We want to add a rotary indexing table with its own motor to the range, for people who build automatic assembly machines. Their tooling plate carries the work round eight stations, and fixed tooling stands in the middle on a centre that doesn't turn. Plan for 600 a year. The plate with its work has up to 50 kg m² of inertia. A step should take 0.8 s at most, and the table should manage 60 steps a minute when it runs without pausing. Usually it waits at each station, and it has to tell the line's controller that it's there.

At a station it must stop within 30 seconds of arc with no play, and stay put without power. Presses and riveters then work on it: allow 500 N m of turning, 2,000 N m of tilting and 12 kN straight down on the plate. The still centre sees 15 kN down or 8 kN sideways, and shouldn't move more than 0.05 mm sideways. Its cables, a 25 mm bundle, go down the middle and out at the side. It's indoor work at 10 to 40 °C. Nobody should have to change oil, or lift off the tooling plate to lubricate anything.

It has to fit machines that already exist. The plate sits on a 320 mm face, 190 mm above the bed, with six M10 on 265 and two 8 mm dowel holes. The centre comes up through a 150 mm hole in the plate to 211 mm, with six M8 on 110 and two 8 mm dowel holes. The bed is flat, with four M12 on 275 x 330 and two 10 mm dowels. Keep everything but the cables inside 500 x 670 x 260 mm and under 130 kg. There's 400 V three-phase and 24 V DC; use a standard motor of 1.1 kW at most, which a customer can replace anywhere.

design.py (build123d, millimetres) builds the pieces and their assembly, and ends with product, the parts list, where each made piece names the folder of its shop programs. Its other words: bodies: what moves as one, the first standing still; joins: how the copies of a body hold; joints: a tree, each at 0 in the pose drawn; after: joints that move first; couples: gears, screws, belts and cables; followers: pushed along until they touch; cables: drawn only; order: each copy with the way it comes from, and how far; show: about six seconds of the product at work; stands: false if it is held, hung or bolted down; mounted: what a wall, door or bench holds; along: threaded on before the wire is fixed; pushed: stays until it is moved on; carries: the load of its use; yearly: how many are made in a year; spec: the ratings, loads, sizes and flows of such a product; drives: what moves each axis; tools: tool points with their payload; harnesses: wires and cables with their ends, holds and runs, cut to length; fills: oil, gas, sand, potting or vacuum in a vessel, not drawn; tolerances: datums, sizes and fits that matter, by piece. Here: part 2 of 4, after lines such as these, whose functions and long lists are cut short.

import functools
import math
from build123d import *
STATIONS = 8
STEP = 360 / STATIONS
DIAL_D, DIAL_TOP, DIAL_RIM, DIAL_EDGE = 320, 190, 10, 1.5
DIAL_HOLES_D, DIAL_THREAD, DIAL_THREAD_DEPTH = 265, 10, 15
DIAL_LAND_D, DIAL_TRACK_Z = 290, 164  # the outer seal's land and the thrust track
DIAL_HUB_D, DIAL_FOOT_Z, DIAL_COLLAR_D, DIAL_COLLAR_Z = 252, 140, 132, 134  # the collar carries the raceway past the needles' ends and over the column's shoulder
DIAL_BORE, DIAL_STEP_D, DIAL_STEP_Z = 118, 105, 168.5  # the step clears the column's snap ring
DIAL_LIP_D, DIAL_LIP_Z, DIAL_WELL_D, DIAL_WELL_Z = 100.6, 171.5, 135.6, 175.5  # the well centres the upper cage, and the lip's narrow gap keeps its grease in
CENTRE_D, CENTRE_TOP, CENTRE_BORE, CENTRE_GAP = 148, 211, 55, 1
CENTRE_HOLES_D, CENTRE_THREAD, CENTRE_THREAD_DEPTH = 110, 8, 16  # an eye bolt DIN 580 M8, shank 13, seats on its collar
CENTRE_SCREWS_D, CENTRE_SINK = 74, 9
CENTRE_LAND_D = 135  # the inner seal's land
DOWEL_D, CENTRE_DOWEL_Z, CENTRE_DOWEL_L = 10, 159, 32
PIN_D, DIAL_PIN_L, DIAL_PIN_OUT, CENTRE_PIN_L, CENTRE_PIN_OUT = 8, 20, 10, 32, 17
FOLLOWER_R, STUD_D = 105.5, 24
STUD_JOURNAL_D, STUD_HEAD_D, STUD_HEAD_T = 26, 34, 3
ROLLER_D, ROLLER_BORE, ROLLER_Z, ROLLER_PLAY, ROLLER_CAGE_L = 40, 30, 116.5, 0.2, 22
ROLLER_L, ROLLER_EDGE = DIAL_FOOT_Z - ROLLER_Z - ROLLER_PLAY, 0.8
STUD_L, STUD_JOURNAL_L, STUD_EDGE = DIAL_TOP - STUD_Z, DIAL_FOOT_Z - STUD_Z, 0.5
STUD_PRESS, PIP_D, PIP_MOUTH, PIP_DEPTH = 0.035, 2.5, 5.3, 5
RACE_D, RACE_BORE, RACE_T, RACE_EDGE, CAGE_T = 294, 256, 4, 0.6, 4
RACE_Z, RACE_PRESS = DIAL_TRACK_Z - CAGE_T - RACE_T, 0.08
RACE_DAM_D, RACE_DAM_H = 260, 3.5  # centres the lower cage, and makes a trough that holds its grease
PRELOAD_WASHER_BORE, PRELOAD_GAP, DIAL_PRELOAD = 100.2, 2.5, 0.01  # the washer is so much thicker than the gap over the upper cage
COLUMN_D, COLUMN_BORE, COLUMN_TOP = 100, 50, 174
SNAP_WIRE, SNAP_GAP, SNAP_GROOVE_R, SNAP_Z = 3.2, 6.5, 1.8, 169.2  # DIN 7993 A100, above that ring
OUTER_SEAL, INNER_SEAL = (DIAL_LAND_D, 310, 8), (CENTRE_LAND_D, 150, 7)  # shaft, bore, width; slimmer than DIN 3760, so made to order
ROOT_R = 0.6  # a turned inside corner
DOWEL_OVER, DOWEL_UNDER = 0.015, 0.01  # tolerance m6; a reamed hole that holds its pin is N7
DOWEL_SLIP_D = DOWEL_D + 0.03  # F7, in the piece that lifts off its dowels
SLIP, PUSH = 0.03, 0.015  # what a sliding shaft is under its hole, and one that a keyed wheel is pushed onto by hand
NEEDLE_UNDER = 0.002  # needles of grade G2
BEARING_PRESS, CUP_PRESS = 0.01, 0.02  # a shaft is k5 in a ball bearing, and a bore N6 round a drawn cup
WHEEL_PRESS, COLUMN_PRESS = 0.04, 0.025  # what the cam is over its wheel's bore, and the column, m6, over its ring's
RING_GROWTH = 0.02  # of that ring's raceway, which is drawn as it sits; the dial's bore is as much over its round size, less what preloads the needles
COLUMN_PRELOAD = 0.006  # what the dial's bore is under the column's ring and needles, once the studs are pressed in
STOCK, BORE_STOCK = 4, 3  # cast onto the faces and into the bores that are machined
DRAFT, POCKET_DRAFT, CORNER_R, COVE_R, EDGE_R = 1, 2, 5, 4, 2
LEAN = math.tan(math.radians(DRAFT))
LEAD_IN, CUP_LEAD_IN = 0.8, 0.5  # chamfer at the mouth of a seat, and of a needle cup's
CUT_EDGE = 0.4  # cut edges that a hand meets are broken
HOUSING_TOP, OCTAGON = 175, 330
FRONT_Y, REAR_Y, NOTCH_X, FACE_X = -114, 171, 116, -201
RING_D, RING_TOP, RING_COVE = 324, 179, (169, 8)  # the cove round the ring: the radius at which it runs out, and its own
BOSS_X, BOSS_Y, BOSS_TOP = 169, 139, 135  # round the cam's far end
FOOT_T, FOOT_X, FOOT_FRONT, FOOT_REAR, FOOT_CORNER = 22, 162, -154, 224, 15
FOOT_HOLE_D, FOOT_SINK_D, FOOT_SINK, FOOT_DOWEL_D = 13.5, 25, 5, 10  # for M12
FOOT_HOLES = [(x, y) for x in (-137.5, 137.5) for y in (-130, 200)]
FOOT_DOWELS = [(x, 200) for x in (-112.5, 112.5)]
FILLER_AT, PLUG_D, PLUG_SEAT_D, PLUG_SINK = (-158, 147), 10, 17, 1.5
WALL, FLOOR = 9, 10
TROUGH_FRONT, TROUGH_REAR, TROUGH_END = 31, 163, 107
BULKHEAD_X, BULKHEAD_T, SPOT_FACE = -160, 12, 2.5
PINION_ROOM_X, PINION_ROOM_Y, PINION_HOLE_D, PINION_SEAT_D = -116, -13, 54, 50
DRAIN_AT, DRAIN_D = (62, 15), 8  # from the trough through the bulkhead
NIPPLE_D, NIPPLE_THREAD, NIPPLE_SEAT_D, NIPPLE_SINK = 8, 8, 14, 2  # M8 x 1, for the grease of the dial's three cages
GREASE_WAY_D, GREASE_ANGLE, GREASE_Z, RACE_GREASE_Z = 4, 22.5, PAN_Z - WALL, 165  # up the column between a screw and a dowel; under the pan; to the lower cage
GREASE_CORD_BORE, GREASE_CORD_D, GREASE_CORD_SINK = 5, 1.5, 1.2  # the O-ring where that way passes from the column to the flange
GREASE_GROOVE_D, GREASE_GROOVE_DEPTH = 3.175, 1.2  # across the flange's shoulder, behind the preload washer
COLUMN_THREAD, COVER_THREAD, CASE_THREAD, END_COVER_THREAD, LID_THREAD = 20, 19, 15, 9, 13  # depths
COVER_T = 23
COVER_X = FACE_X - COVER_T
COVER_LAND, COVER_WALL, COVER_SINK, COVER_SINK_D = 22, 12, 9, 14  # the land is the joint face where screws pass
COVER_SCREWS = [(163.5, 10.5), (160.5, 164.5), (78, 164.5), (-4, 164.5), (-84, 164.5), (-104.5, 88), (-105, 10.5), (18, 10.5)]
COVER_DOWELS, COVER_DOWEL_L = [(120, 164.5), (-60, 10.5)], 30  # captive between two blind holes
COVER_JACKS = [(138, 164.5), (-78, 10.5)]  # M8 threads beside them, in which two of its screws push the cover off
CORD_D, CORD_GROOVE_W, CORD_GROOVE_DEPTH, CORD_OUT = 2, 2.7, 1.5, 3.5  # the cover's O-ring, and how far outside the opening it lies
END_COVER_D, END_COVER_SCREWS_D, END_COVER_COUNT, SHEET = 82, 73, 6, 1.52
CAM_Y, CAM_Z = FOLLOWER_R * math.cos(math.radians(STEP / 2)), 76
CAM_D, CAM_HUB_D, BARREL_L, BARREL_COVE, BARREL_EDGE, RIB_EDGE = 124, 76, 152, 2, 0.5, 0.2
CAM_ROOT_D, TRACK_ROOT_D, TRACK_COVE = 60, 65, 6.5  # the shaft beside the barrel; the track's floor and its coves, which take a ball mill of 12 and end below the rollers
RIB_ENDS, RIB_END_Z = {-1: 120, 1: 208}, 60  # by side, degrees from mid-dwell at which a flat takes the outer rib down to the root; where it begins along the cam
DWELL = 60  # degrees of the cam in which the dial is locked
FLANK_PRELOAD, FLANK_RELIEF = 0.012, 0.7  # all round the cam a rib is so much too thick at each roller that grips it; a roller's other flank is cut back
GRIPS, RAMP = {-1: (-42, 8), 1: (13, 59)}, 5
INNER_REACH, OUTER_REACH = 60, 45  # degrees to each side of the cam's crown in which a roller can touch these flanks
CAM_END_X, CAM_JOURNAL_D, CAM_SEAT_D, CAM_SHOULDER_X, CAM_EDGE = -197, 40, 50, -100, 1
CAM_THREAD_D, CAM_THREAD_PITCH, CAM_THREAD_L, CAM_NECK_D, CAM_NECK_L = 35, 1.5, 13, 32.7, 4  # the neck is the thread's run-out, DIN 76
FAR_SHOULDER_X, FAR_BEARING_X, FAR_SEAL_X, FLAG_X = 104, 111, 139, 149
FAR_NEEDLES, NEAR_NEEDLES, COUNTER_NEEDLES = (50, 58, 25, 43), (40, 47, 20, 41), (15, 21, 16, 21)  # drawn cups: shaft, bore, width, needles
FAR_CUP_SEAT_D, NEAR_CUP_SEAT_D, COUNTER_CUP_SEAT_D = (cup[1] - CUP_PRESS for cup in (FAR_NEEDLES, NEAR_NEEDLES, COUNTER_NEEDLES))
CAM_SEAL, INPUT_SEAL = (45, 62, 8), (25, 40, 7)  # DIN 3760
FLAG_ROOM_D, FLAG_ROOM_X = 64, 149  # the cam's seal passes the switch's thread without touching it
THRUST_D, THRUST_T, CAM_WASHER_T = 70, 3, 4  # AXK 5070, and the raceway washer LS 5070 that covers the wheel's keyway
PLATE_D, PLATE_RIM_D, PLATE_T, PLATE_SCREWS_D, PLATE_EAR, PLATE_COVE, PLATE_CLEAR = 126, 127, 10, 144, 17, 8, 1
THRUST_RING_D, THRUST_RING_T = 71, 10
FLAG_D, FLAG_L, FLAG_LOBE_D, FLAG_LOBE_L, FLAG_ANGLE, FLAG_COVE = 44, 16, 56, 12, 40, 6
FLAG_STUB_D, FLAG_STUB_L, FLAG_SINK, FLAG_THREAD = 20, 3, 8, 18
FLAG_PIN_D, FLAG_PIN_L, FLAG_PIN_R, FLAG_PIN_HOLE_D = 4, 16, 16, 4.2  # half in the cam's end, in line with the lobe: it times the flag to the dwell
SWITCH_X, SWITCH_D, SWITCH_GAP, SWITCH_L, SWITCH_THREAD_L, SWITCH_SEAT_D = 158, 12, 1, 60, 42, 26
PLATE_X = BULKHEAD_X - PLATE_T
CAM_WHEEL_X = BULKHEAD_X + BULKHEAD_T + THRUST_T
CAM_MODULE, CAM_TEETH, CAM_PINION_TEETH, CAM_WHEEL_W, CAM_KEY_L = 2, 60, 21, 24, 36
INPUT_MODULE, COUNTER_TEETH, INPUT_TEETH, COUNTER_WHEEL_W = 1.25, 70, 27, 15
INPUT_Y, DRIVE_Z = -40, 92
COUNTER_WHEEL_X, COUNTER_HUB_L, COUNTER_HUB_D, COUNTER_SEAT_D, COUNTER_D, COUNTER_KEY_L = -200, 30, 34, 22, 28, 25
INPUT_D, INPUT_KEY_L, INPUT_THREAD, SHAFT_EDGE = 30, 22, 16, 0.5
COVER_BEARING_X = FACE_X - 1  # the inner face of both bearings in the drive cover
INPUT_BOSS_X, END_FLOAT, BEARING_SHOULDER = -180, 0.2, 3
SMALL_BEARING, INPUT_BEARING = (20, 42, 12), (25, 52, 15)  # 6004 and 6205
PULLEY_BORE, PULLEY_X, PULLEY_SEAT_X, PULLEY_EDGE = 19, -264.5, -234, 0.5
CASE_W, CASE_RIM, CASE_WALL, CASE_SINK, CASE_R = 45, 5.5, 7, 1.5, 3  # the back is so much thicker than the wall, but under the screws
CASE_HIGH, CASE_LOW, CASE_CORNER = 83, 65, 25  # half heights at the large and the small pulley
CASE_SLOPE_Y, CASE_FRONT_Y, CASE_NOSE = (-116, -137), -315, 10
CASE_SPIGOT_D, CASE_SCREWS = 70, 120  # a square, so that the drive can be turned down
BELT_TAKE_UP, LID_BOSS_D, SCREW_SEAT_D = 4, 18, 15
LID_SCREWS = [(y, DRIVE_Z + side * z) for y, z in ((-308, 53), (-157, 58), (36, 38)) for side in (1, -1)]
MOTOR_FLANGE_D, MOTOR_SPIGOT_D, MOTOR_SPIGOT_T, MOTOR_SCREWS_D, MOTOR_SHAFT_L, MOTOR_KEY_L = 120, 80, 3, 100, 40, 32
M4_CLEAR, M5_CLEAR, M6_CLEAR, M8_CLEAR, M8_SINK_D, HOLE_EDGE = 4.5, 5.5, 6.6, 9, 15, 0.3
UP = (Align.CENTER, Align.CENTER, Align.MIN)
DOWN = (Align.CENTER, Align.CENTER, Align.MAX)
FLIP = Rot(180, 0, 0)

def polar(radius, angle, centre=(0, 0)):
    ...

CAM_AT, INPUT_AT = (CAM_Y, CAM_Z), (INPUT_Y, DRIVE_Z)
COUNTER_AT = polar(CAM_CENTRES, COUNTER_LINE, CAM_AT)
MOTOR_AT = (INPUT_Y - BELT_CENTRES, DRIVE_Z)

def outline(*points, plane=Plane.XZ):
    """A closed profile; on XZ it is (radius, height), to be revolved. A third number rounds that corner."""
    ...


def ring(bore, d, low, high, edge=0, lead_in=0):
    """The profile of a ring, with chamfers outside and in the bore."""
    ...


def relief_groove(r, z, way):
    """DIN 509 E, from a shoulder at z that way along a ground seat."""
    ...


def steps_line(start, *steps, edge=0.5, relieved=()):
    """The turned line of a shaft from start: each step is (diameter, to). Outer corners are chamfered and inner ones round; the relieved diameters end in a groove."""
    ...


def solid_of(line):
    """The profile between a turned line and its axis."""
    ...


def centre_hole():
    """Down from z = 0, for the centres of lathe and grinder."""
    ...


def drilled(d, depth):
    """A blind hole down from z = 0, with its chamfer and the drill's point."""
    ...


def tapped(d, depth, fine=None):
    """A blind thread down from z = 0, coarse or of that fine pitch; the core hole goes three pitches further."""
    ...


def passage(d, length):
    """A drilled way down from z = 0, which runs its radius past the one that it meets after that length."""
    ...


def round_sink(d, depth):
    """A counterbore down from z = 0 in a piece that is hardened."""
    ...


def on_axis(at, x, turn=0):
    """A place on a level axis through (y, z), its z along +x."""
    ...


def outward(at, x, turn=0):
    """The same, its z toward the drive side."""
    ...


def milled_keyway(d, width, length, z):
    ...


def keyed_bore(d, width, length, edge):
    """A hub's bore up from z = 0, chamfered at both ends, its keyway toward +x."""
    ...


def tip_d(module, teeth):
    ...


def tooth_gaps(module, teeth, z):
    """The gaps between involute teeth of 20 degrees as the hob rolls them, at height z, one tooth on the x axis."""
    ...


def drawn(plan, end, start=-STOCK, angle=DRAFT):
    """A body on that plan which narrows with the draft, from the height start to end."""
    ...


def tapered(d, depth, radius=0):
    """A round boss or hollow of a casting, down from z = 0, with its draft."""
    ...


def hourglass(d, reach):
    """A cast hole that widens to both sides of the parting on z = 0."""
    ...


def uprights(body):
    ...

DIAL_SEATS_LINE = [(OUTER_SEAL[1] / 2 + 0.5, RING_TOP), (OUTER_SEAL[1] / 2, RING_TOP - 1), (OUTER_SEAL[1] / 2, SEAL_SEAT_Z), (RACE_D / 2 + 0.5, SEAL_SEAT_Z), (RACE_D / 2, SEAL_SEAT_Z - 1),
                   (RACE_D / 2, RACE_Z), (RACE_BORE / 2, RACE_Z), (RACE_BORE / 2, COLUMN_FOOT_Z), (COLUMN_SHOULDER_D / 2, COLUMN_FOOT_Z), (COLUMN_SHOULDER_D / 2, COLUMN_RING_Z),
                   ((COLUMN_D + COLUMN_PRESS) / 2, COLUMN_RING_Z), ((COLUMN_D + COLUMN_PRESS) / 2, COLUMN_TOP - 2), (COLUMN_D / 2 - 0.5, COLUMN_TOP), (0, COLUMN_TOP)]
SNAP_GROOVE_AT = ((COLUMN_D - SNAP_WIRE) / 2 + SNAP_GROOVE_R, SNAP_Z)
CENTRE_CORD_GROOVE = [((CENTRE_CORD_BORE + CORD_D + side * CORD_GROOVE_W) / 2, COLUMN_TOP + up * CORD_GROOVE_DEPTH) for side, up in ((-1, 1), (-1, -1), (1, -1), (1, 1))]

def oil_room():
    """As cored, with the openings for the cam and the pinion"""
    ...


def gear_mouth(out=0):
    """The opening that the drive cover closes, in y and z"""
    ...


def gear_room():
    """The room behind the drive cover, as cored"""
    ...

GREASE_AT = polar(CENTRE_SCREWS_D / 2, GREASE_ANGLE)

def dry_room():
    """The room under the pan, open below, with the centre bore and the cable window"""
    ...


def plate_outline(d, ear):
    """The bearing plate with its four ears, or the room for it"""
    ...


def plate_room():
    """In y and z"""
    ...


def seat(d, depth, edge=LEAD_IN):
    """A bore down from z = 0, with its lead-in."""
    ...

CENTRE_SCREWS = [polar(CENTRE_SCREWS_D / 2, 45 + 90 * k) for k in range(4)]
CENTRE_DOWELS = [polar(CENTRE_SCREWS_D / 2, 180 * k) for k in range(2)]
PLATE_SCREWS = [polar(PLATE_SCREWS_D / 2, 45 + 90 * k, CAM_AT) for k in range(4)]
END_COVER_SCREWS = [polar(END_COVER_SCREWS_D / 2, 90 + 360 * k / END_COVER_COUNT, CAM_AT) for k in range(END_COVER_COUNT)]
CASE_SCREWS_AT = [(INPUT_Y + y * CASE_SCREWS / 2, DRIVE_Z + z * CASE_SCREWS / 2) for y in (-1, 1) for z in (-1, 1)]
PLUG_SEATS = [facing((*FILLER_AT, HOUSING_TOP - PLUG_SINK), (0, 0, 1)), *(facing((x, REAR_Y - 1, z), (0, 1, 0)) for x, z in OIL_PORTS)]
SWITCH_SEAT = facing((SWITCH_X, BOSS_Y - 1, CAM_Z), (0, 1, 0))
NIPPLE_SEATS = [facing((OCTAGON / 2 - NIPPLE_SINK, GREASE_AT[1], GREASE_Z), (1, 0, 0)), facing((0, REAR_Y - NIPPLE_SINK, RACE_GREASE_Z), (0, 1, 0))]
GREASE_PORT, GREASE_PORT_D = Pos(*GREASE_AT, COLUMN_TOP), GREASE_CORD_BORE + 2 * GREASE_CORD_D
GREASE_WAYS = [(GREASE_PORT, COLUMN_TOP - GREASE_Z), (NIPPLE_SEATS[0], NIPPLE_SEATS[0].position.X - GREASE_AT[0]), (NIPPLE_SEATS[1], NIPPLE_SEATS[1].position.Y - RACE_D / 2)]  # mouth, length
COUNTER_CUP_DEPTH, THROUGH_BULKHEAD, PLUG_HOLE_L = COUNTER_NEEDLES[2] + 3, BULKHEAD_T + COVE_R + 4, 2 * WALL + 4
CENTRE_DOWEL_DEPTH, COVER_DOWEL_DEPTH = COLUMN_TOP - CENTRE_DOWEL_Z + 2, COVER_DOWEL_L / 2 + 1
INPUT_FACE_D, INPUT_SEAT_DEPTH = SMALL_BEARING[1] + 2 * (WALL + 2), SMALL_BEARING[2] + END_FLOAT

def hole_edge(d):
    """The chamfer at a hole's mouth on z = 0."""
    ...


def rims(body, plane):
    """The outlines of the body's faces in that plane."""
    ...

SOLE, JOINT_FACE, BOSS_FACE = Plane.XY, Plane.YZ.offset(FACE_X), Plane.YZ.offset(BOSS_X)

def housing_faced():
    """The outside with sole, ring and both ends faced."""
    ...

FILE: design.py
def make_housing():
    with BuildPart() as housing:
        add(housing_faced())
        chamfer([edge for plane in (SOLE, JOINT_FACE, BOSS_FACE) for edge in rims(housing, plane)], CUT_EDGE)
        add(oil_room(), mode=Mode.SUBTRACT)
        add(gear_room(), mode=Mode.SUBTRACT)
        add(dry_room(), mode=Mode.SUBTRACT)
        with Locations(*[(*at, FOOT_T) for at in FOOT_HOLES]):
            CounterBoreHole(FOOT_HOLE_D / 2, FOOT_SINK_D / 2, FOOT_SINK, FOOT_T)
            CounterSinkHole(FOOT_HOLE_D / 2, FOOT_SINK_D / 2 + CUT_EDGE, FOOT_T, 90)
        with Locations(*[(*at, FOOT_T) for at in FOOT_DOWELS]):
            Hole(FOOT_DOWEL_D / 2, FOOT_T)
        revolve(outline((0, RING_TOP), *DIAL_SEATS_LINE), Axis.Z, mode=Mode.SUBTRACT)
        revolve(outline(*CENTRE_CORD_GROOVE), Axis.Z, mode=Mode.SUBTRACT)
        with Locations((0, 0, SNAP_Z)):
            Torus(SNAP_GROOVE_AT[0], SNAP_GROOVE_R, mode=Mode.SUBTRACT)
        with Locations(*[(*at, COLUMN_TOP) for at in CENTRE_SCREWS]):
            add(tapped(8, COLUMN_THREAD), mode=Mode.SUBTRACT)
        with Locations(*[(*at, COLUMN_TOP) for at in CENTRE_DOWELS]):
            add(drilled(DOWEL_D - DOWEL_UNDER, CENTRE_DOWEL_DEPTH), mode=Mode.SUBTRACT)
        # the cam's seats, in line
        with BuildSketch(Plane.YZ.offset(BULKHEAD_X)):
            add(plate_room())
        extrude(amount=FACE_X - BULKHEAD_X, mode=Mode.SUBTRACT)
        with Locations(outward(CAM_AT, BULKHEAD_X)):
            Cylinder(PLATE_D / 2, THROUGH_BULKHEAD, align=DOWN, mode=Mode.SUBTRACT)
        with Locations(on_axis(CAM_AT, FLAG_ROOM_X)):
            Cylinder(FLAG_ROOM_D / 2, BOSS_X - FLAG_ROOM_X, align=UP, mode=Mode.SUBTRACT)
            add(seat(CAM_SEAL[1], FLAG_ROOM_X - FAR_SEAL_X), mode=Mode.SUBTRACT)
        with Locations(on_axis(CAM_AT, FAR_SEAL_X)):
            add(seat(FAR_CUP_SEAT_D, FAR_SEAL_X - TROUGH_END + COVE_R, CUP_LEAD_IN), mode=Mode.SUBTRACT)
        with Locations(*[outward(at, BULKHEAD_X) for at in PLATE_SCREWS]):
            Cylinder(4, THROUGH_BULKHEAD, align=DOWN, mode=Mode.SUBTRACT)
        with Locations(outward(DRAIN_AT, BULKHEAD_X)):
            Cylinder(DRAIN_D / 2, 2 * THROUGH_BULKHEAD, mode=Mode.SUBTRACT)
        with Locations(*[on_axis(at, BOSS_X) for at in END_COVER_SCREWS]):
            add(tapped(4, END_COVER_THREAD), mode=Mode.SUBTRACT)
        with Locations(SWITCH_SEAT):  # M12 x 1, spot-faced
            Cylinder(SWITCH_D / 2, BOSS_Y - CAM_Y, align=DOWN, mode=Mode.SUBTRACT)
            Cylinder(SWITCH_SEAT_D / 2, CORNER_R, align=UP, mode=Mode.SUBTRACT)
        # seats of countershaft and input shaft
        with Locations(outward(COUNTER_AT, PINION_ROOM_X)):
            Cylinder(PINION_SEAT_D / 2, SPOT_FACE + COVE_R, align=UP, mode=Mode.SUBTRACT)
            add(seat(COUNTER_CUP_SEAT_D, COUNTER_CUP_DEPTH, CUP_LEAD_IN), mode=Mode.SUBTRACT)
        with Locations(outward(INPUT_AT, INPUT_BOSS_X)):
            Cylinder(INPUT_FACE_D / 2, BORE_STOCK, align=UP, mode=Mode.SUBTRACT)
            add(seat(SMALL_BEARING[1], INPUT_SEAT_DEPTH), mode=Mode.SUBTRACT)
        with Locations(*[outward(at, FACE_X) for at in COVER_SCREWS]):
            add(tapped(8, COVER_THREAD), mode=Mode.SUBTRACT)
        with Locations(*[outward(at, FACE_X) for at in COVER_DOWELS]):
            add(drilled(DOWEL_D - DOWEL_UNDER, COVER_DOWEL_DEPTH), mode=Mode.SUBTRACT)
        with Locations(*PLUG_SEATS):  # M10 x 1, spot-faced
            Cylinder(PLUG_D / 2, PLUG_HOLE_L, align=DOWN, mode=Mode.SUBTRACT)
            Cylinder(PLUG_SEAT_D / 2, CORNER_R, align=UP, mode=Mode.SUBTRACT)
        # the ways of the grease
        with Locations(*NIPPLE_SEATS):
            add(tapped(NIPPLE_D, NIPPLE_THREAD, 1), mode=Mode.SUBTRACT)
            Cylinder(NIPPLE_SEAT_D / 2, CORNER_R, align=UP, mode=Mode.SUBTRACT)
        for mouth, length in GREASE_WAYS:
            with Locations(mouth):
                add(passage(GREASE_WAY_D, length), mode=Mode.SUBTRACT)
        with Locations(GREASE_PORT):
            Cylinder(GREASE_PORT_D / 2, GREASE_CORD_SINK, align=DOWN, mode=Mode.SUBTRACT)
    return housing.part


SPIGOT_L = INPUT_SEAL[2] + 1
COVER_SEATS = [(at, d, FACE_X - COVER_BEARING_X + width) for at, (_, d, width) in ((INPUT_AT, INPUT_BEARING), (COUNTER_AT, SMALL_BEARING))]  # place, bore, depth


def cover_pockets():
    """Inside the cover, round the bosses of its bearings and the rib between two of the belt case's screws"""
    with BuildPart() as pockets:
        with BuildSketch(mode=Mode.PRIVATE) as plan:
            add(gear_mouth(-2))
            for at, d, _ in COVER_SEATS:
                with Locations(at):
                    Circle(d / 2 + WALL + 2, mode=Mode.SUBTRACT)
            with Locations((CASE_SCREWS_AT[-1][0], DRIVE_Z)):
                Rectangle(2 * WALL + 2, HOUSING_TOP, mode=Mode.SUBTRACT)
            fillet([v for v in plan.vertices() if FRONT_Y / 2 < v.X < CAM_Y / 2 and v.Y > COVER_LAND], CORNER_R + 1)
        for pocket in plan.faces():
            add(drawn(pocket, COVER_WALL - COVER_T, BORE_STOCK, POCKET_DRAFT))
        fillet(pockets.edges().group_by(Axis.Z)[0], COVE_R)
    return pockets.part


@functools.cache
def cover_casting():
    """With stock on both faces; it draws from the outer one, and its rim stops short of the sole."""
    spread, parting = HOUSING_TOP * LEAN, -COVER_T - BORE_STOCK
    with BuildPart() as casting:
        add(drawn(outline((FRONT_Y - spread, 1, EDGE_R), (REAR_Y + spread, 1, EDGE_R), (REAR_Y, HOUSING_TOP, EDGE_R), (FRONT_Y, HOUSING_TOP, EDGE_R), plane=Plane.XY), BORE_STOCK, parting))
        with Locations((*INPUT_AT, parting)):
            add(tapered(CASE_SPIGOT_D + 2 * BORE_STOCK, SPIGOT_L))
        fillet(casting.edges().filter_by(GeomType.CIRCLE).sort_by(SortBy.RADIUS)[-1], BORE_STOCK)
        add(cover_pockets(), mode=Mode.SUBTRACT)
        for at, d, depth in COVER_SEATS:
            with Locations((*at, BORE_STOCK)):
                add(tapered(d - 2 * BORE_STOCK, depth, BORE_STOCK), mode=Mode.SUBTRACT)
        with Locations((*INPUT_AT, parting)):  # the seal's bore is drawn from both sides
            add(hourglass(INPUT_SEAL[1] - 2 * BORE_STOCK - 1, COVER_T), mode=Mode.SUBTRACT)
    return casting.part


def make_drive_cover():
    """Its joint face lies on z = 0."""
    with BuildPart() as cover:
        add(cover_casting())
        with BuildPart(mode=Mode.INTERSECT):  # both faces, and the spigot that centres the belt case
            Box(2 * OCTAGON, 2 * OCTAGON, COVER_T, align=DOWN)
            with Locations(INPUT_AT):
                add(make_ring(0, CASE_SPIGOT_D - SLIP, COVER_T + SPIGOT_L, LEAD_IN).moved(Pos(0, 0, -COVER_T - SPIGOT_L)))
        chamfer([edge for z in (0, -COVER_T) for edge in rims(cover, Plane.XY.offset(z))], CUT_EDGE)
        for at, d, depth in COVER_SEATS:
            with Locations(at):
                add(seat(d, depth), mode=Mode.SUBTRACT)
                Cylinder(d / 2 - BEARING_SHOULDER, depth + 2, align=DOWN, mode=Mode.SUBTRACT)
        with Locations(Pos(*INPUT_AT, -COVER_T - SPIGOT_L) * FLIP):
            add(seat(INPUT_SEAL[1], COVER_T), mode=Mode.SUBTRACT)
        with BuildSketch():
            add(gear_mouth(CORD_OUT + CORD_GROOVE_W / 2))
            add(gear_mouth(CORD_OUT - CORD_GROOVE_W / 2), mode=Mode.SUBTRACT)
        extrude(amount=-CORD_GROOVE_DEPTH, mode=Mode.SUBTRACT)
        with Locations(*[Pos(*at, -COVER_T) * FLIP for at in COVER_SCREWS]):
            CounterBoreHole(M8_CLEAR / 2, COVER_SINK_D / 2, COVER_SINK, COVER_T)
            add(hole_edge(COVER_SINK_D), mode=Mode.SUBTRACT)
        with Locations(*COVER_DOWELS):
            add(drilled(DOWEL_SLIP_D, COVER_DOWEL_DEPTH), mode=Mode.SUBTRACT)
        with Locations(*[Pos(*at, -COVER_T) * FLIP for at in COVER_JACKS]):
            add(seat(8, COVER_T, HOLE_EDGE), mode=Mode.SUBTRACT)
        with Locations(*[Pos(*at, -COVER_T) * FLIP for at in CASE_SCREWS_AT]):
            add(tapped(8, CASE_THREAD), mode=Mode.SUBTRACT)
    return cover.part


def make_cover_cord():
    """As it lies in its groove, before the housing squeezes it"""
    path = gear_mouth(CORD_OUT).wire()
    with BuildPart() as cord:
        with BuildSketch(Plane(path @ 0, z_dir=path % 0)):
            Circle(CORD_D / 2)
        sweep(path=path)
    return cord.part


def make_end_cover():
    with BuildPart() as cover:
        with BuildSketch():
            Circle(END_COVER_D / 2)
            with PolarLocations(END_COVER_SCREWS_D / 2, END_COVER_COUNT, 90):
                Circle(M4_CLEAR / 2, mode=Mode.SUBTRACT)
        extrude(amount=SHEET)
    return cover.part


# ================================================================ dial and centre
STUDS = [polar(FOLLOWER_R, 90 + STEP * (k - 0.5)) for k in range(STATIONS)]
STUD_SEAT_R = (STUD_D + STUD_PRESS) / 2
STUD_LINE = [(STUD_HEAD_D / 2 - STUD_EDGE, 0), (STUD_HEAD_D / 2, STUD_EDGE), (STUD_HEAD_D / 2, STUD_HEAD_T), (STUD_JOURNAL_D / 2, STUD_HEAD_T, ROOT_R), (STUD_JOURNAL_D / 2, STUD_JOURNAL_L),
             *relief_groove(STUD_SEAT_R, STUD_JOURNAL_L, 1), (STUD_SEAT_R, STUD_L - STUD_EDGE), (STUD_SEAT_R - STUD_EDGE, STUD_L)]
DIAL_THREADS = [polar(DIAL_HOLES_D / 2, 30 + 60 * k) for k in range(6)]
DIAL_PINS = [polar(DIAL_HOLES_D / 2, 180 * k) for k in range(2)]
CENTRE_THREADS = [polar(CENTRE_HOLES_D / 2, 60 * k) for k in range(6)]
CENTRE_PINS = [polar(CENTRE_HOLES_D / 2, 90 + 180 * k) for k in range(2)]
DIAL_PIN_DEPTH, CENTRE_PIN_DEPTH = DIAL_PIN_L - DIAL_PIN_OUT + 1, CENTRE_PIN_L - CENTRE_PIN_OUT + 1


def below(top, *points):
    return [(d / 2, z - top, *radius) for d, z, *radius in points]


# The turned profiles, each from a face inward, as (diameter, height) and the radius of a round corner.
DIAL_RIM_LINE = below(DIAL_TOP, (DIAL_D - 2 * DIAL_EDGE, DIAL_TOP), (DIAL_D, DIAL_TOP - DIAL_EDGE), (DIAL_D, DIAL_TOP - DIAL_RIM + 0.5))
DIAL_HUB_LINE = below(DIAL_TOP, (DIAL_COLLAR_D - 1, DIAL_COLLAR_Z), (DIAL_COLLAR_D, DIAL_COLLAR_Z + 0.5), (DIAL_COLLAR_D, DIAL_FOOT_Z, ROOT_R),
                      (DIAL_HUB_D - 2, DIAL_FOOT_Z), (DIAL_HUB_D, DIAL_FOOT_Z + 1), (DIAL_HUB_D, DIAL_TRACK_Z, ROOT_R), (DIAL_LAND_D - 2, DIAL_TRACK_Z),
                      (DIAL_LAND_D, DIAL_TRACK_Z + 3), (DIAL_LAND_D, DIAL_TOP - DIAL_RIM, ROOT_R), (DIAL_D - 1, DIAL_TOP - DIAL_RIM))
DIAL_RACEWAY_D = DIAL_BORE + RING_GROWTH - 2 * NEEDLE_UNDER - COLUMN_PRELOAD
DIAL_BORE_LINE = below(DIAL_TOP, (DIAL_BORE + 1, DIAL_COLLAR_Z), (DIAL_RACEWAY_D, DIAL_COLLAR_Z + 1.5), (DIAL_RACEWAY_D, DIAL_STEP_Z, ROOT_R), (DIAL_STEP_D, DIAL_STEP_Z),
                       (DIAL_STEP_D, DIAL_LIP_Z, ROOT_R), (DIAL_LIP_D, DIAL_LIP_Z), (DIAL_LIP_D, DIAL_WELL_Z))
DIAL_WELL_LINE = below(DIAL_TOP, (INNER_SEAL[1] + 0.8, DIAL_TOP), (INNER_SEAL[1], DIAL_TOP - 1), (INNER_SEAL[1], DIAL_TOP - INNER_SEAL[2], ROOT_R),
                       (DIAL_WELL_D, DIAL_TOP - INNER_SEAL[2]), (DIAL_WELL_D, DIAL_WELL_Z, ROOT_R))
CENTRE_UNDER, CENTRE_SHOULDER_Z, CENTRE_BORE_EDGE = DIAL_TOP + CENTRE_GAP, DIAL_WELL_Z + CAGE_T + PRELOAD_GAP, 0.7
CENTRE_RIM_LINE = below(CENTRE_TOP, (CENTRE_D - 4, CENTRE_TOP), (CENTRE_D, CENTRE_TOP - 2), (CENTRE_D, CENTRE_UNDER + 0.5))
CENTRE_HUB_LINE = below(CENTRE_TOP, (COLUMN_D - 2, COLUMN_TOP), (COLUMN_D, COLUMN_TOP + 1.5), (COLUMN_D, CENTRE_SHOULDER_Z, ROOT_R), (CENTRE_LAND_D - 1.4, CENTRE_SHOULDER_Z),
                        (CENTRE_LAND_D, CENTRE_SHOULDER_Z + 1.5), (CENTRE_LAND_D, CENTRE_UNDER, ROOT_R), (CENTRE_D - 1, CENTRE_UNDER))
CENTRE_BORE_LINE = below(CENTRE_TOP, (CENTRE_BORE + 2 * CENTRE_BORE_EDGE, CENTRE_TOP), (CENTRE_BORE, CENTRE_TOP - CENTRE_BORE_EDGE), (CENTRE_BORE, COLUMN_TOP))
GREASE_GROOVE_Z, GREASE_GROOVE_L = CENTRE_SHOULDER_Z + GREASE_GROOVE_DEPTH - GREASE_GROOVE_D / 2, (CENTRE_LAND_D - CENTRE_SCREWS_D) / 2


def make_dial():
    """Its top lies on z = 0. Its three needle cages lie above the oil, and run in grease.

    The raceway in its bore is drawn as the pressed-in studs leave it; before they go in, it is ground 0.016 smaller.
    """
    with BuildPart() as dial:
        revolve(outline(*DIAL_RIM_LINE, *DIAL_HUB_LINE[::-1], *DIAL_BORE_LINE, *DIAL_WELL_LINE[::-1]), Axis.Z)
        with Locations(*STUDS):
            CounterSinkHole(STUD_D / 2, STUD_D / 2 + STUD_EDGE, DIAL_TOP - DIAL_FOOT_Z, 90)
        with Locations(*[Pos(*at, DIAL_FOOT_Z - DIAL_TOP) * FLIP for at in STUDS]):
            add(seat(STUD_D, STUD_HEAD_T, HOLE_EDGE), mode=Mode.SUBTRACT)
        with Locations(*DIAL_THREADS):
            add(tapped(DIAL_THREAD, DIAL_THREAD_DEPTH), mode=Mode.SUBTRACT)
            add(hole_edge(DIAL_THREAD), mode=Mode.SUBTRACT)
        with Locations(*DIAL_PINS):
            add(drilled(PIN_D - DOWEL_UNDER, DIAL_PIN_DEPTH), mode=Mode.SUBTRACT)
    return dial.part


def make_centre_flange():
    """Its top lies on z = 0. The column's dowels guide it before its hub enters the preload washer. The mouth of its grease groove is stoned, as the seal's lip passes it."""
    with BuildPart() as flange:
        revolve(outline(*CENTRE_RIM_LINE, *CENTRE_HUB_LINE[::-1], *CENTRE_BORE_LINE[::-1]), Axis.Z)
        with Locations(*CENTRE_SCREWS):
            Hole(M8_CLEAR / 2)
            add(round_sink(M8_SINK_D, CENTRE_SINK), mode=Mode.SUBTRACT)
            add(hole_edge(M8_SINK_D), mode=Mode.SUBTRACT)
        with Locations(*CENTRE_DOWELS):
            CounterSinkHole(DOWEL_SLIP_D / 2, DOWEL_D / 2 + CENTRE_BORE_EDGE, counter_sink_angle=90)
        with Locations(*CENTRE_THREADS):
            add(tapped(CENTRE_THREAD, CENTRE_THREAD_DEPTH), mode=Mode.SUBTRACT)
            add(hole_edge(CENTRE_THREAD), mode=Mode.SUBTRACT)
        with Locations(*CENTRE_PINS):
            add(drilled(PIN_D, CENTRE_PIN_DEPTH), mode=Mode.SUBTRACT)
        # grease rises in the hub, and leaves along the shoulder, under the seal's lip
        with Locations(Pos(*GREASE_AT, COLUMN_TOP - CENTRE_TOP) * FLIP):
            add(passage(GREASE_WAY_D, GREASE_GROOVE_Z - COLUMN_TOP), mode=Mode.SUBTRACT)
        with Locations(radial(CENTRE_LAND_D / 2, GREASE_ANGLE, GREASE_GROOVE_Z - CENTRE_TOP)):
            add(passage(GREASE_GROOVE_D, GREASE_GROOVE_L), mode=Mode.SUBTRACT)
    return flange.part


RACE_RIM, RACE_H = (RACE_D + RACE_PRESS) / 2, RACE_T + RACE_DAM_H
RACE_LINE = [(RACE_DAM_D / 2 - RACE_EDGE, RACE_H), (RACE_DAM_D / 2, RACE_H - RACE_EDGE), (RACE_DAM_D / 2, RACE_T, ROOT_R), (RACE_RIM - RACE_EDGE, RACE_T), (RACE_RIM, RACE_T - RACE_EDGE),
             (RACE_RIM, RACE_EDGE), (RACE_RIM - RACE_EDGE, 0)]
PRELOAD_WASHER_T = PRELOAD_GAP + DIAL_PRELOAD


def make_thrust_race():
    with BuildPart() as race:
        revolve(outline((RACE_BORE / 2, RACE_H), *RACE_LINE, (RACE_BORE / 2, 0)), Axis.Z)
    return race.part


def make_preload_washer():
    """The upper cage's raceway. It is ground last, to the gap that is gauged from the column's top, and so preloads both thrust cages"""
    with BuildPart() as washer:
        revolve(ring(0, CENTRE_LAND_D, -PRELOAD_WASHER_T, 0), Axis.Z)
        add(seat(PRELOAD_WASHER_BORE, PRELOAD_WASHER_T), mode=Mode.SUBTRACT)
    return washer.part


def make_follower_stud():
    """Pressed in from below up to its shoulder, which sets the roller's end play; the needles run on it."""
    with BuildPart() as stud:
        revolve(solid_of(STUD_LINE), Axis.Z)
        with Locations((0, 0, STUD_L)):  # to grind it between centres
            CounterSinkHole(PIP_D / 2, PIP_MOUTH / 2, PIP_DEPTH, 60)
    return stud.part


def make_roller():
    """The eight are ground last, as a set, to the measured ribs of their cam, and so get their preload"""
    with BuildPart() as roller:
        revolve(ring(ROLLER_BORE, ROLLER_D, 0, ROLLER_L, ROLLER_EDGE, HOLE_EDGE), Axis.Z)
    return roller.part


# ================================================================ cam
def modified_sine(t):
    """The share of the step that is done after the share t of its time."""
    if t > 0.5:
        return 1 - modified_sine(1 - t)
    if t < 1 / 8:
        return (math.pi * t - math.sin(4 * math.pi * t) / 4) / (4 + math.pi)
    return (2 + math.pi * t - 9 / 4 * math.sin(math.pi / 3 + 4 * math.pi * t / 3)) / (4 + math.pi)


def roller_angle(turn):
    """Where a roller stands, from +y about the dial's axis, when the cam has turned so far from mid-dwell."""
    laps, rest = divmod(turn, 360)
    return STEP * (laps - 0.5 + modified_sine(min(max((rest - DWELL / 2) / (360 - DWELL), 0), 1)))


def relief(angle, side):
    """How far the flank on that side is cut back from a roller that stands so far past the crown; negative where it grips."""
    start, end = GRIPS[side]
    outside = min(max(start - angle, angle - end, 0), RAMP)
    return FLANK_RELIEF * (1 - math.cos(math.pi * outside / RAMP)) / 2 - FLANK_PRELOAD


def flank(turn, radius, side):
    """How far along the cam the roller sweeps to that side, at the point that is uppermost after turn."""
    span = INNER_REACH if side * roller_angle(turn) > 0 else OUTER_REACH

    def reach(lean):
        angle = roller_angle(turn + lean)
        aside = max(FOLLOWER_R * math.cos(math.radians(angle)) - CAM_Y, -radius * math.sin(math.radians(span)) - ROLLER_D / 3)
        miss = abs(radius * math.sin(math.radians(lean)) + aside)
        half = ROLLER_D / 2 + relief(angle, side)
        return math.sqrt(half**2 - miss**2) - side * FOLLOWER_R * math.sin(math.radians(angle)) if miss < half else -DIAL_D - miss

    low, high = -span, span
    while high - low > 1e-5:
        a, b = (2 * low + high) / 3, (low + 2 * high) / 3
        low, high = (a, high) if reach(a) < reach(b) else (low, b)
    return side * reach(low)


INDEX, LAPS = 360 - DWELL, (-360, 0, 360)  # degrees of the cam in which the dial moves; where a roller's three laps begin
TRACK_SPANS = [(LAPS[0] - DWELL / 2, DWELL), *[(lap + DWELL / 2 + INDEX * k / 4, INDEX / 4) for lap in LAPS for k in range(4)]]  # the run-in, and the laps in quarters
RIB_FLAT, TRACK_FLOOR = (TRACK_ROOT_D / 2 - under for under in (0.03, 0.1))  # flats and coves run out into the root
COVE_PATH_R, FLANK_TOP = TRACK_FLOOR + TRACK_COVE, CAM_D / 2 - RIB_EDGE
TRACK_TOP, TRACK_FLARE = CAM_D / 2 + 1, 0.6  # the ribs' edges are broken at 1 in 2


def track_cove(turn, side):
    """What a ball leaves that rolls along flank and floor, as (radius, along the cam) from the flank down; the steeper the track, the wider."""
    lead = (flank(turn + 5, COVE_PATH_R, side) - flank(turn - 5, COVE_PATH_R, side)) / math.radians(10)
    overhang = max(side * (flank(turn, COVE_PATH_R, side) - flank(turn, COVE_PATH_R + 2, side)) / 2, 0)
    start = math.atan(overhang / math.hypot(1, lead / COVE_PATH_R))
    angles = [start - (start + math.pi / 2) * k / 6 for k in range(7)]
    radii = [COVE_PATH_R + TRACK_COVE * math.sin(angle) for angle in angles]
    widths = [TRACK_COVE * math.cos(angle) * math.sqrt(1 + lead**2 / (r * COVE_PATH_R)) for angle, r in zip(angles, radii)]
    top = flank(turn, radii[0], side)
    return [(r, top + side * (width - widths[0])) for r, width in zip(radii, widths)]

def track_section(turn):
    """In the plane through the cam's axis that is upright after turn: two flanks, each with its cove and its broken edge."""
    sides = []
    for side in (-1, 1):
        cove = track_cove(turn, side)
        radii = [cove[0][0] + (FLANK_TOP - cove[0][0]) * k / 10 for k in range(11)]
        points = [Vector(*polar(r, 90 - turn), flank(turn, r, side)) for r in radii]
        foot = Edge.make_spline([Vector(*polar(r, 90 - turn), along) for r, along in cove], parameters=list(range(len(cove))))
        mouth = Vector(*polar(TRACK_TOP, 90 - turn), flank(turn, TRACK_TOP, side) + side * TRACK_FLARE)
        sides.append((Edge.make_spline(points, parameters=list(range(len(points)))), Edge.make_line(points[-1], mouth), foot))
    (left, left_edge, left_cove), (right, right_edge, right_cove) = sides
    return Wire([left, left_edge, Edge.make_line(left_edge @ 1, right_edge @ 1), right_edge, right, right_cove, Edge.make_line(right_cove @ 1, left_cove @ 1), left_cove])


def rib_end(side):
    """Across the cam, what a flat takes off the outer rib on that side."""
    angle = 90 - RIB_ENDS[side]
    foot, tip = polar(RIB_FLAT, angle), polar(TRACK_TOP, angle)
    return [polar(reach, angle - side * 90, point) for reach, point in ((CAM_D / 2, foot), (CAM_D / 2, tip), (-ROLLER_D / 2, tip), (-ROLLER_D / 2, foot))]


CAM_KEY_X, CAM_TIP_X, CAM_NECK_X = (CAM_WHEEL_X + CAM_WASHER_T + CAM_SHOULDER_X) / 2 - 1.5, FLAG_X + FLAG_STUB_L, CAM_END_X + CAM_THREAD_L
CAM_STEPS = [(CAM_THREAD_D, PLATE_X), (CAM_JOURNAL_D, CAM_WHEEL_X - THRUST_T + 0.5), (CAM_SEAT_D + WHEEL_PRESS, CAM_SHOULDER_X), (CAM_ROOT_D, FAR_SHOULDER_X),
             (FAR_NEEDLES[0], FAR_SEAL_X - 2), (CAM_SEAL[0], FLAG_X), (FLAG_STUB_D - SLIP, CAM_TIP_X)]
CAM_GROUND = [CAM_JOURNAL_D, CAM_SEAT_D + WHEEL_PRESS, FAR_NEEDLES[0], CAM_SEAL[0]]
CAM_LINE = steps_line(CAM_END_X, *CAM_STEPS, edge=CAM_EDGE, relieved=CAM_GROUND)
BARREL_END = [(CAM_ROOT_D / 2, BARREL_L / 2, BARREL_COVE), (CAM_D / 2 - BARREL_EDGE, BARREL_L / 2), (CAM_D / 2, BARREL_L / 2 - BARREL_EDGE)]
BARREL_LINE = [*[(r, -z, *radius) for r, z, *radius in BARREL_END], *BARREL_END[::-1]]
BARREL_REACH, FLAG_PIN_DEPTH = BARREL_L / 2 + BARREL_COVE + 1, FLAG_PIN_L / 2 + 1


def make_barrel_cam():
    """One track of three laps; z = 0 lies abreast of the dial's axis, and mid-dwell on +y, where two rollers grip the middle rib.

    It is induction hardened; then the journals and all flanks that grip are ground between the same centres.
    """
    with BuildPart() as cam:
        revolve(solid_of([(CAM_ROOT_D / 2, -BARREL_REACH), *BARREL_LINE, (CAM_ROOT_D / 2, BARREL_REACH)]), Axis.Z)
        for start, arc in TRACK_SPANS:
            add(Solid.make_loft([track_section(start + arc * k / 30) for k in range(31)]), mode=Mode.SUBTRACT)
        for lap in LAPS[1:]:  # the straight grooves beside the middle rib
            revolve(Face(track_section(lap + DWELL / 2)), Axis.Z, DWELL, mode=Mode.SUBTRACT)
        for side in RIB_ENDS:  # the outer ribs would run out in feather edges
            extrude(outline(*rib_end(side), plane=Plane.XY.offset(side * RIB_END_Z)), BARREL_REACH - RIB_END_Z, dir=(0, 0, side), mode=Mode.SUBTRACT)
        revolve(ring(0, TRACK_ROOT_D, -BARREL_L / 2, BARREL_L / 2), Axis.Z)
        revolve(solid_of(CAM_LINE), Axis.Z)
        revolve(ring(CAM_NECK_D, CAM_JOURNAL_D, CAM_NECK_X, CAM_NECK_X + CAM_NECK_L), Axis.Z, mode=Mode.SUBTRACT)
        add(milled_keyway(CAM_SEAT_D, 14, CAM_KEY_L, CAM_KEY_X), mode=Mode.SUBTRACT)
        with Locations(Pos(0, 0, CAM_END_X) * FLIP):
            add(centre_hole(), mode=Mode.SUBTRACT)
        with Locations((0, 0, CAM_TIP_X)):
            add(tapped(8, FLAG_THREAD), mode=Mode.SUBTRACT)
        with Locations((FLAG_PIN_R, 0, FLAG_X)):
            add(drilled(FLAG_PIN_D, FLAG_PIN_DEPTH), mode=Mode.SUBTRACT)
    return cam.part


CAM_HUB_L = CAM_SHOULDER_X - CAM_WHEEL_X
CAM_WHEEL_LINE = steps_line(0, (tip_d(CAM_MODULE, CAM_TEETH), CAM_WHEEL_W), (CAM_HUB_D, CAM_HUB_L), edge=CAM_EDGE)
CAM_RECESS_LINE = [(THRUST_D / 2 + 1, 0), (THRUST_D / 2 + 1, CAM_WASHER_T, ROOT_R), (CAM_SEAT_D / 2 - 1, CAM_WASHER_T)]


def make_cam_wheel():
    """The raceway washer of the inner thrust cage lies in its face on z = 0."""
    with BuildPart() as wheel:
        revolve(solid_of(CAM_WHEEL_LINE), Axis.Z)
        extrude(tooth_gaps(CAM_MODULE, CAM_TEETH, 0), CAM_WHEEL_W, mode=Mode.SUBTRACT)
        revolve(solid_of(CAM_RECESS_LINE), Axis.Z, mode=Mode.SUBTRACT)
        with Locations((0, 0, CAM_WASHER_T)):
            add(keyed_bore(CAM_SEAT_D, 14, CAM_HUB_L - CAM_WASHER_T, CAM_EDGE), mode=Mode.SUBTRACT)
    return wheel.part


def make_bearing_plate():
    """Both faces are tracks of the thrust cages."""
    with BuildPart() as plate:
        revolve(solid_of(PLATE_LINE), Axis.Z)
        with BuildSketch():
            add(plate_outline(PLATE_RIM_D, PLATE_EAR))
            with PolarLocations(PLATE_SCREWS_D / 2, 4, 45):
                Circle(M8_CLEAR / 2, mode=Mode.SUBTRACT)
        extrude(amount=PLATE_L, mode=Mode.INTERSECT)
        with Locations(FLIP):
            add(seat(NEAR_CUP_SEAT_D, PLATE_L), mode=Mode.SUBTRACT)
    return plate.part


PLATE_L = PLATE_T + BULKHEAD_T
PLATE_LINE = steps_line(0, (PLATE_SCREWS_D + PLATE_EAR + 2, PLATE_T), (PLATE_D - SLIP, PLATE_L), relieved=[PLATE_D - SLIP])
THRUST_RING_BORE, THRUST_RING_L = CAM_THREAD_D + 4 * SLIP, THRUST_RING_T + THRUST_T - 0.5
THRUST_RING_LINE = steps_line(0, (THRUST_RING_D, THRUST_RING_T), (CAM_SEAT_D - 0.1, THRUST_RING_L))


def make_thrust_ring():
    """Its collar guides the outer thrust cage."""
    with BuildPart() as thrust:
        revolve(solid_of(THRUST_RING_LINE), Axis.Z)
        with Locations((0, 0, THRUST_RING_L)):
            add(seat(THRUST_RING_BORE, THRUST_RING_L), mode=Mode.SUBTRACT)
    return thrust.part


def flag_outline():
    with BuildSketch() as lobe:
        Circle(FLAG_LOBE_D / 2)
        Polygon((0, 0), polar(FLAG_LOBE_D, -FLAG_ANGLE / 2), polar(FLAG_LOBE_D, FLAG_ANGLE / 2), align=None, mode=Mode.INTERSECT)
        Circle(FLAG_D / 2)
        fillet([v for v in lobe.vertices() if v.X > 0 and math.hypot(v.X, v.Y) < FLAG_D / 2 + 0.1], FLAG_COVE)
    return lobe.sketch


def make_switch_flag():
    """It goes onto the cam's pin one way only: the lobe then faces the switch in the middle of the dwell."""
    with BuildPart() as flag:
        Cylinder(FLAG_D / 2, FLAG_L, align=UP)
        with BuildSketch(Plane.XY.offset(FLAG_L - FLAG_LOBE_L)):
            add(flag_outline())
        extrude(amount=FLAG_LOBE_L)
        with Locations(FLIP):
            add(seat(FLAG_STUB_D, FLAG_STUB_L + 0.5), mode=Mode.SUBTRACT)
        with Locations((0, 0, FLAG_L)):
            CounterBoreHole(M8_CLEAR / 2, M8_SINK_D / 2, FLAG_SINK)
        with Locations((FLAG_PIN_R, 0, FLAG_L)):
            Hole(FLAG_PIN_HOLE_D / 2)
    return flag.part


# ================================================================ gear shafts
COUNTER_END_X, INPUT_END_X = COVER_BEARING_X - SMALL_BEARING[2], COVER_X - MOTOR_SHAFT_L
COUNTER_KEY_X, INPUT_KEY_X = COVER_BEARING_X + COUNTER_HUB_L / 2 - 1, (INPUT_END_X + PULLEY_SEAT_X) / 2
COUNTER_TIP_X, INPUT_TIP_X = PINION_ROOM_X + COUNTER_NEEDLES[2] + 1, INPUT_BOSS_X + SMALL_BEARING[2]
PINION_X, PINION_W, INPUT_PINION_X, INPUT_PINION_W = CAM_WHEEL_X - 1, CAM_WHEEL_W + 2, COUNTER_WHEEL_X - 0.5, COUNTER_WHEEL_W + 1
SMALL_SEAT_D, INPUT_SEAT_D = SMALL_BEARING[0] + BEARING_PRESS, INPUT_BEARING[0] + BEARING_PRESS
COUNTER_GROUND = [SMALL_SEAT_D, COUNTER_SEAT_D - PUSH, COUNTER_NEEDLES[0]]
COUNTERSHAFT_LINE = steps_line(COUNTER_END_X, (SMALL_SEAT_D, COVER_BEARING_X), (COUNTER_SEAT_D - PUSH, COVER_BEARING_X + COUNTER_HUB_L), (COUNTER_D, PINION_X),
                               (tip_d(CAM_MODULE, CAM_PINION_TEETH), PINION_X + PINION_W), (COUNTER_D, PINION_ROOM_X - 1 - END_FLOAT), (COUNTER_NEEDLES[0], COUNTER_TIP_X), relieved=COUNTER_GROUND)
INPUT_GROUND = [PULLEY_BORE - SLIP, INPUT_SEAT_D, SMALL_SEAT_D]
INPUT_SHAFT_LINE = steps_line(INPUT_END_X, (PULLEY_BORE - SLIP, PULLEY_SEAT_X), (INPUT_SEAT_D, COVER_BEARING_X), (INPUT_D, INPUT_PINION_X),
                              (tip_d(INPUT_MODULE, INPUT_TEETH), INPUT_PINION_X + INPUT_PINION_W), (INPUT_D, INPUT_BOSS_X), (SMALL_SEAT_D, INPUT_TIP_X), relieved=INPUT_GROUND)
COUNTER_FACE = COUNTER_WHEEL_X - COVER_BEARING_X
COUNTER_WHEEL_LINE = steps_line(0, (COUNTER_HUB_D, COUNTER_FACE), (tip_d(INPUT_MODULE, COUNTER_TEETH), COUNTER_FACE + COUNTER_WHEEL_W), (COUNTER_HUB_D, COUNTER_HUB_L))


def make_countershaft():
    """Its z is the table's x."""
    with BuildPart() as shaft:
        revolve(solid_of(COUNTERSHAFT_LINE), Axis.Z)
        extrude(tooth_gaps(CAM_MODULE, CAM_PINION_TEETH, PINION_X), PINION_W, mode=Mode.SUBTRACT)
        add(milled_keyway(COUNTER_SEAT_D, 6, COUNTER_KEY_L, COUNTER_KEY_X), mode=Mode.SUBTRACT)
        with Locations(Pos(0, 0, COUNTER_END_X) * FLIP, Pos(0, 0, COUNTER_TIP_X)):
            add(centre_hole(), mode=Mode.SUBTRACT)
    return shaft.part


def make_counter_wheel():
    """Pushed onto its key by hand; the shaft's shoulder and the ball bearing hold it between them."""
    with BuildPart() as wheel:
        revolve(solid_of(COUNTER_WHEEL_LINE), Axis.Z)
        extrude(tooth_gaps(INPUT_MODULE, COUNTER_TEETH, COUNTER_FACE), COUNTER_WHEEL_W, mode=Mode.SUBTRACT)
        add(keyed_bore(COUNTER_SEAT_D, 6, COUNTER_HUB_L, SHAFT_EDGE), mode=Mode.SUBTRACT)
    return wheel.part


def make_input_shaft():
    """Its z is the table's x."""
    with BuildPart() as shaft:
        revolve(solid_of(INPUT_SHAFT_LINE), Axis.Z)
        extrude(tooth_gaps(INPUT_MODULE, INPUT_TEETH, INPUT_PINION_X), INPUT_PINION_W, mode=Mode.SUBTRACT)
        add(milled_keyway(PULLEY_BORE, 6, INPUT_KEY_L, INPUT_KEY_X), mode=Mode.SUBTRACT)
        with Locations(Pos(0, 0, INPUT_END_X) * FLIP):
            add(tapped(6, INPUT_THREAD), mode=Mode.SUBTRACT)
        with Locations((0, 0, INPUT_TIP_X)):
            add(centre_hole(), mode=Mode.SUBTRACT)
    return shaft.part


# ================================================================ belt drive
def case_outline(inset=0):
    rear, (high_y, low_y) = INPUT_Y + CASE_HIGH, CASE_SLOPE_Y
    upper = [(rear, CASE_HIGH - CASE_CORNER), (rear - CASE_CORNER, CASE_HIGH), (high_y, CASE_HIGH), (low_y, CASE_LOW), (CASE_FRONT_Y + CASE_NOSE, CASE_LOW), (CASE_FRONT_Y, CASE_LOW - CASE_NOSE)]
    with BuildSketch() as side:
        Polygon(*[(y, DRIVE_Z + z) for y, z in upper], *[(y, DRIVE_Z - z) for y, z in upper[::-1]], align=None)
        if inset:
            offset(amount=-inset, kind=Kind.INTERSECTION)
    return side.sketch


CASE_FLOOR = CASE_W - CASE_WALL - CASE_SINK


def belt_room():
    with BuildPart() as room:
        with BuildSketch(mode=Mode.PRIVATE) as plan:
            add(case_outline(CASE_RIM))
            with Locations(*LID_SCREWS):
                Circle(LID_BOSS_D / 2, mode=Mode.SUBTRACT)
        add(drawn(plan.sketch, CASE_FLOOR, -BORE_STOCK, 1.5))
        fillet(uprights(room), CASE_R + 1)
        fillet(room.edges().group_by(Axis.Z)[-1], CASE_R)
    return room.part


@functools.cache
def case_casting():
    """With stock on the rim, on the back and in its openings; it draws from the back."""
    top = CASE_W + BORE_STOCK
    with BuildPart() as casting:
        add(drawn(case_outline(-top * LEAN), -BORE_STOCK, top))
        fillet(uprights(casting), CASE_R)
        add(belt_room(), mode=Mode.SUBTRACT)
        for at, d in ((INPUT_AT, CASE_SPIGOT_D), (MOTOR_AT, MOTOR_SPIGOT_D)):
            with Locations((*at, top)):
                add(hourglass(d - 2 * BORE_STOCK - 1, top - CASE_FLOOR), mode=Mode.SUBTRACT)
    return casting.part
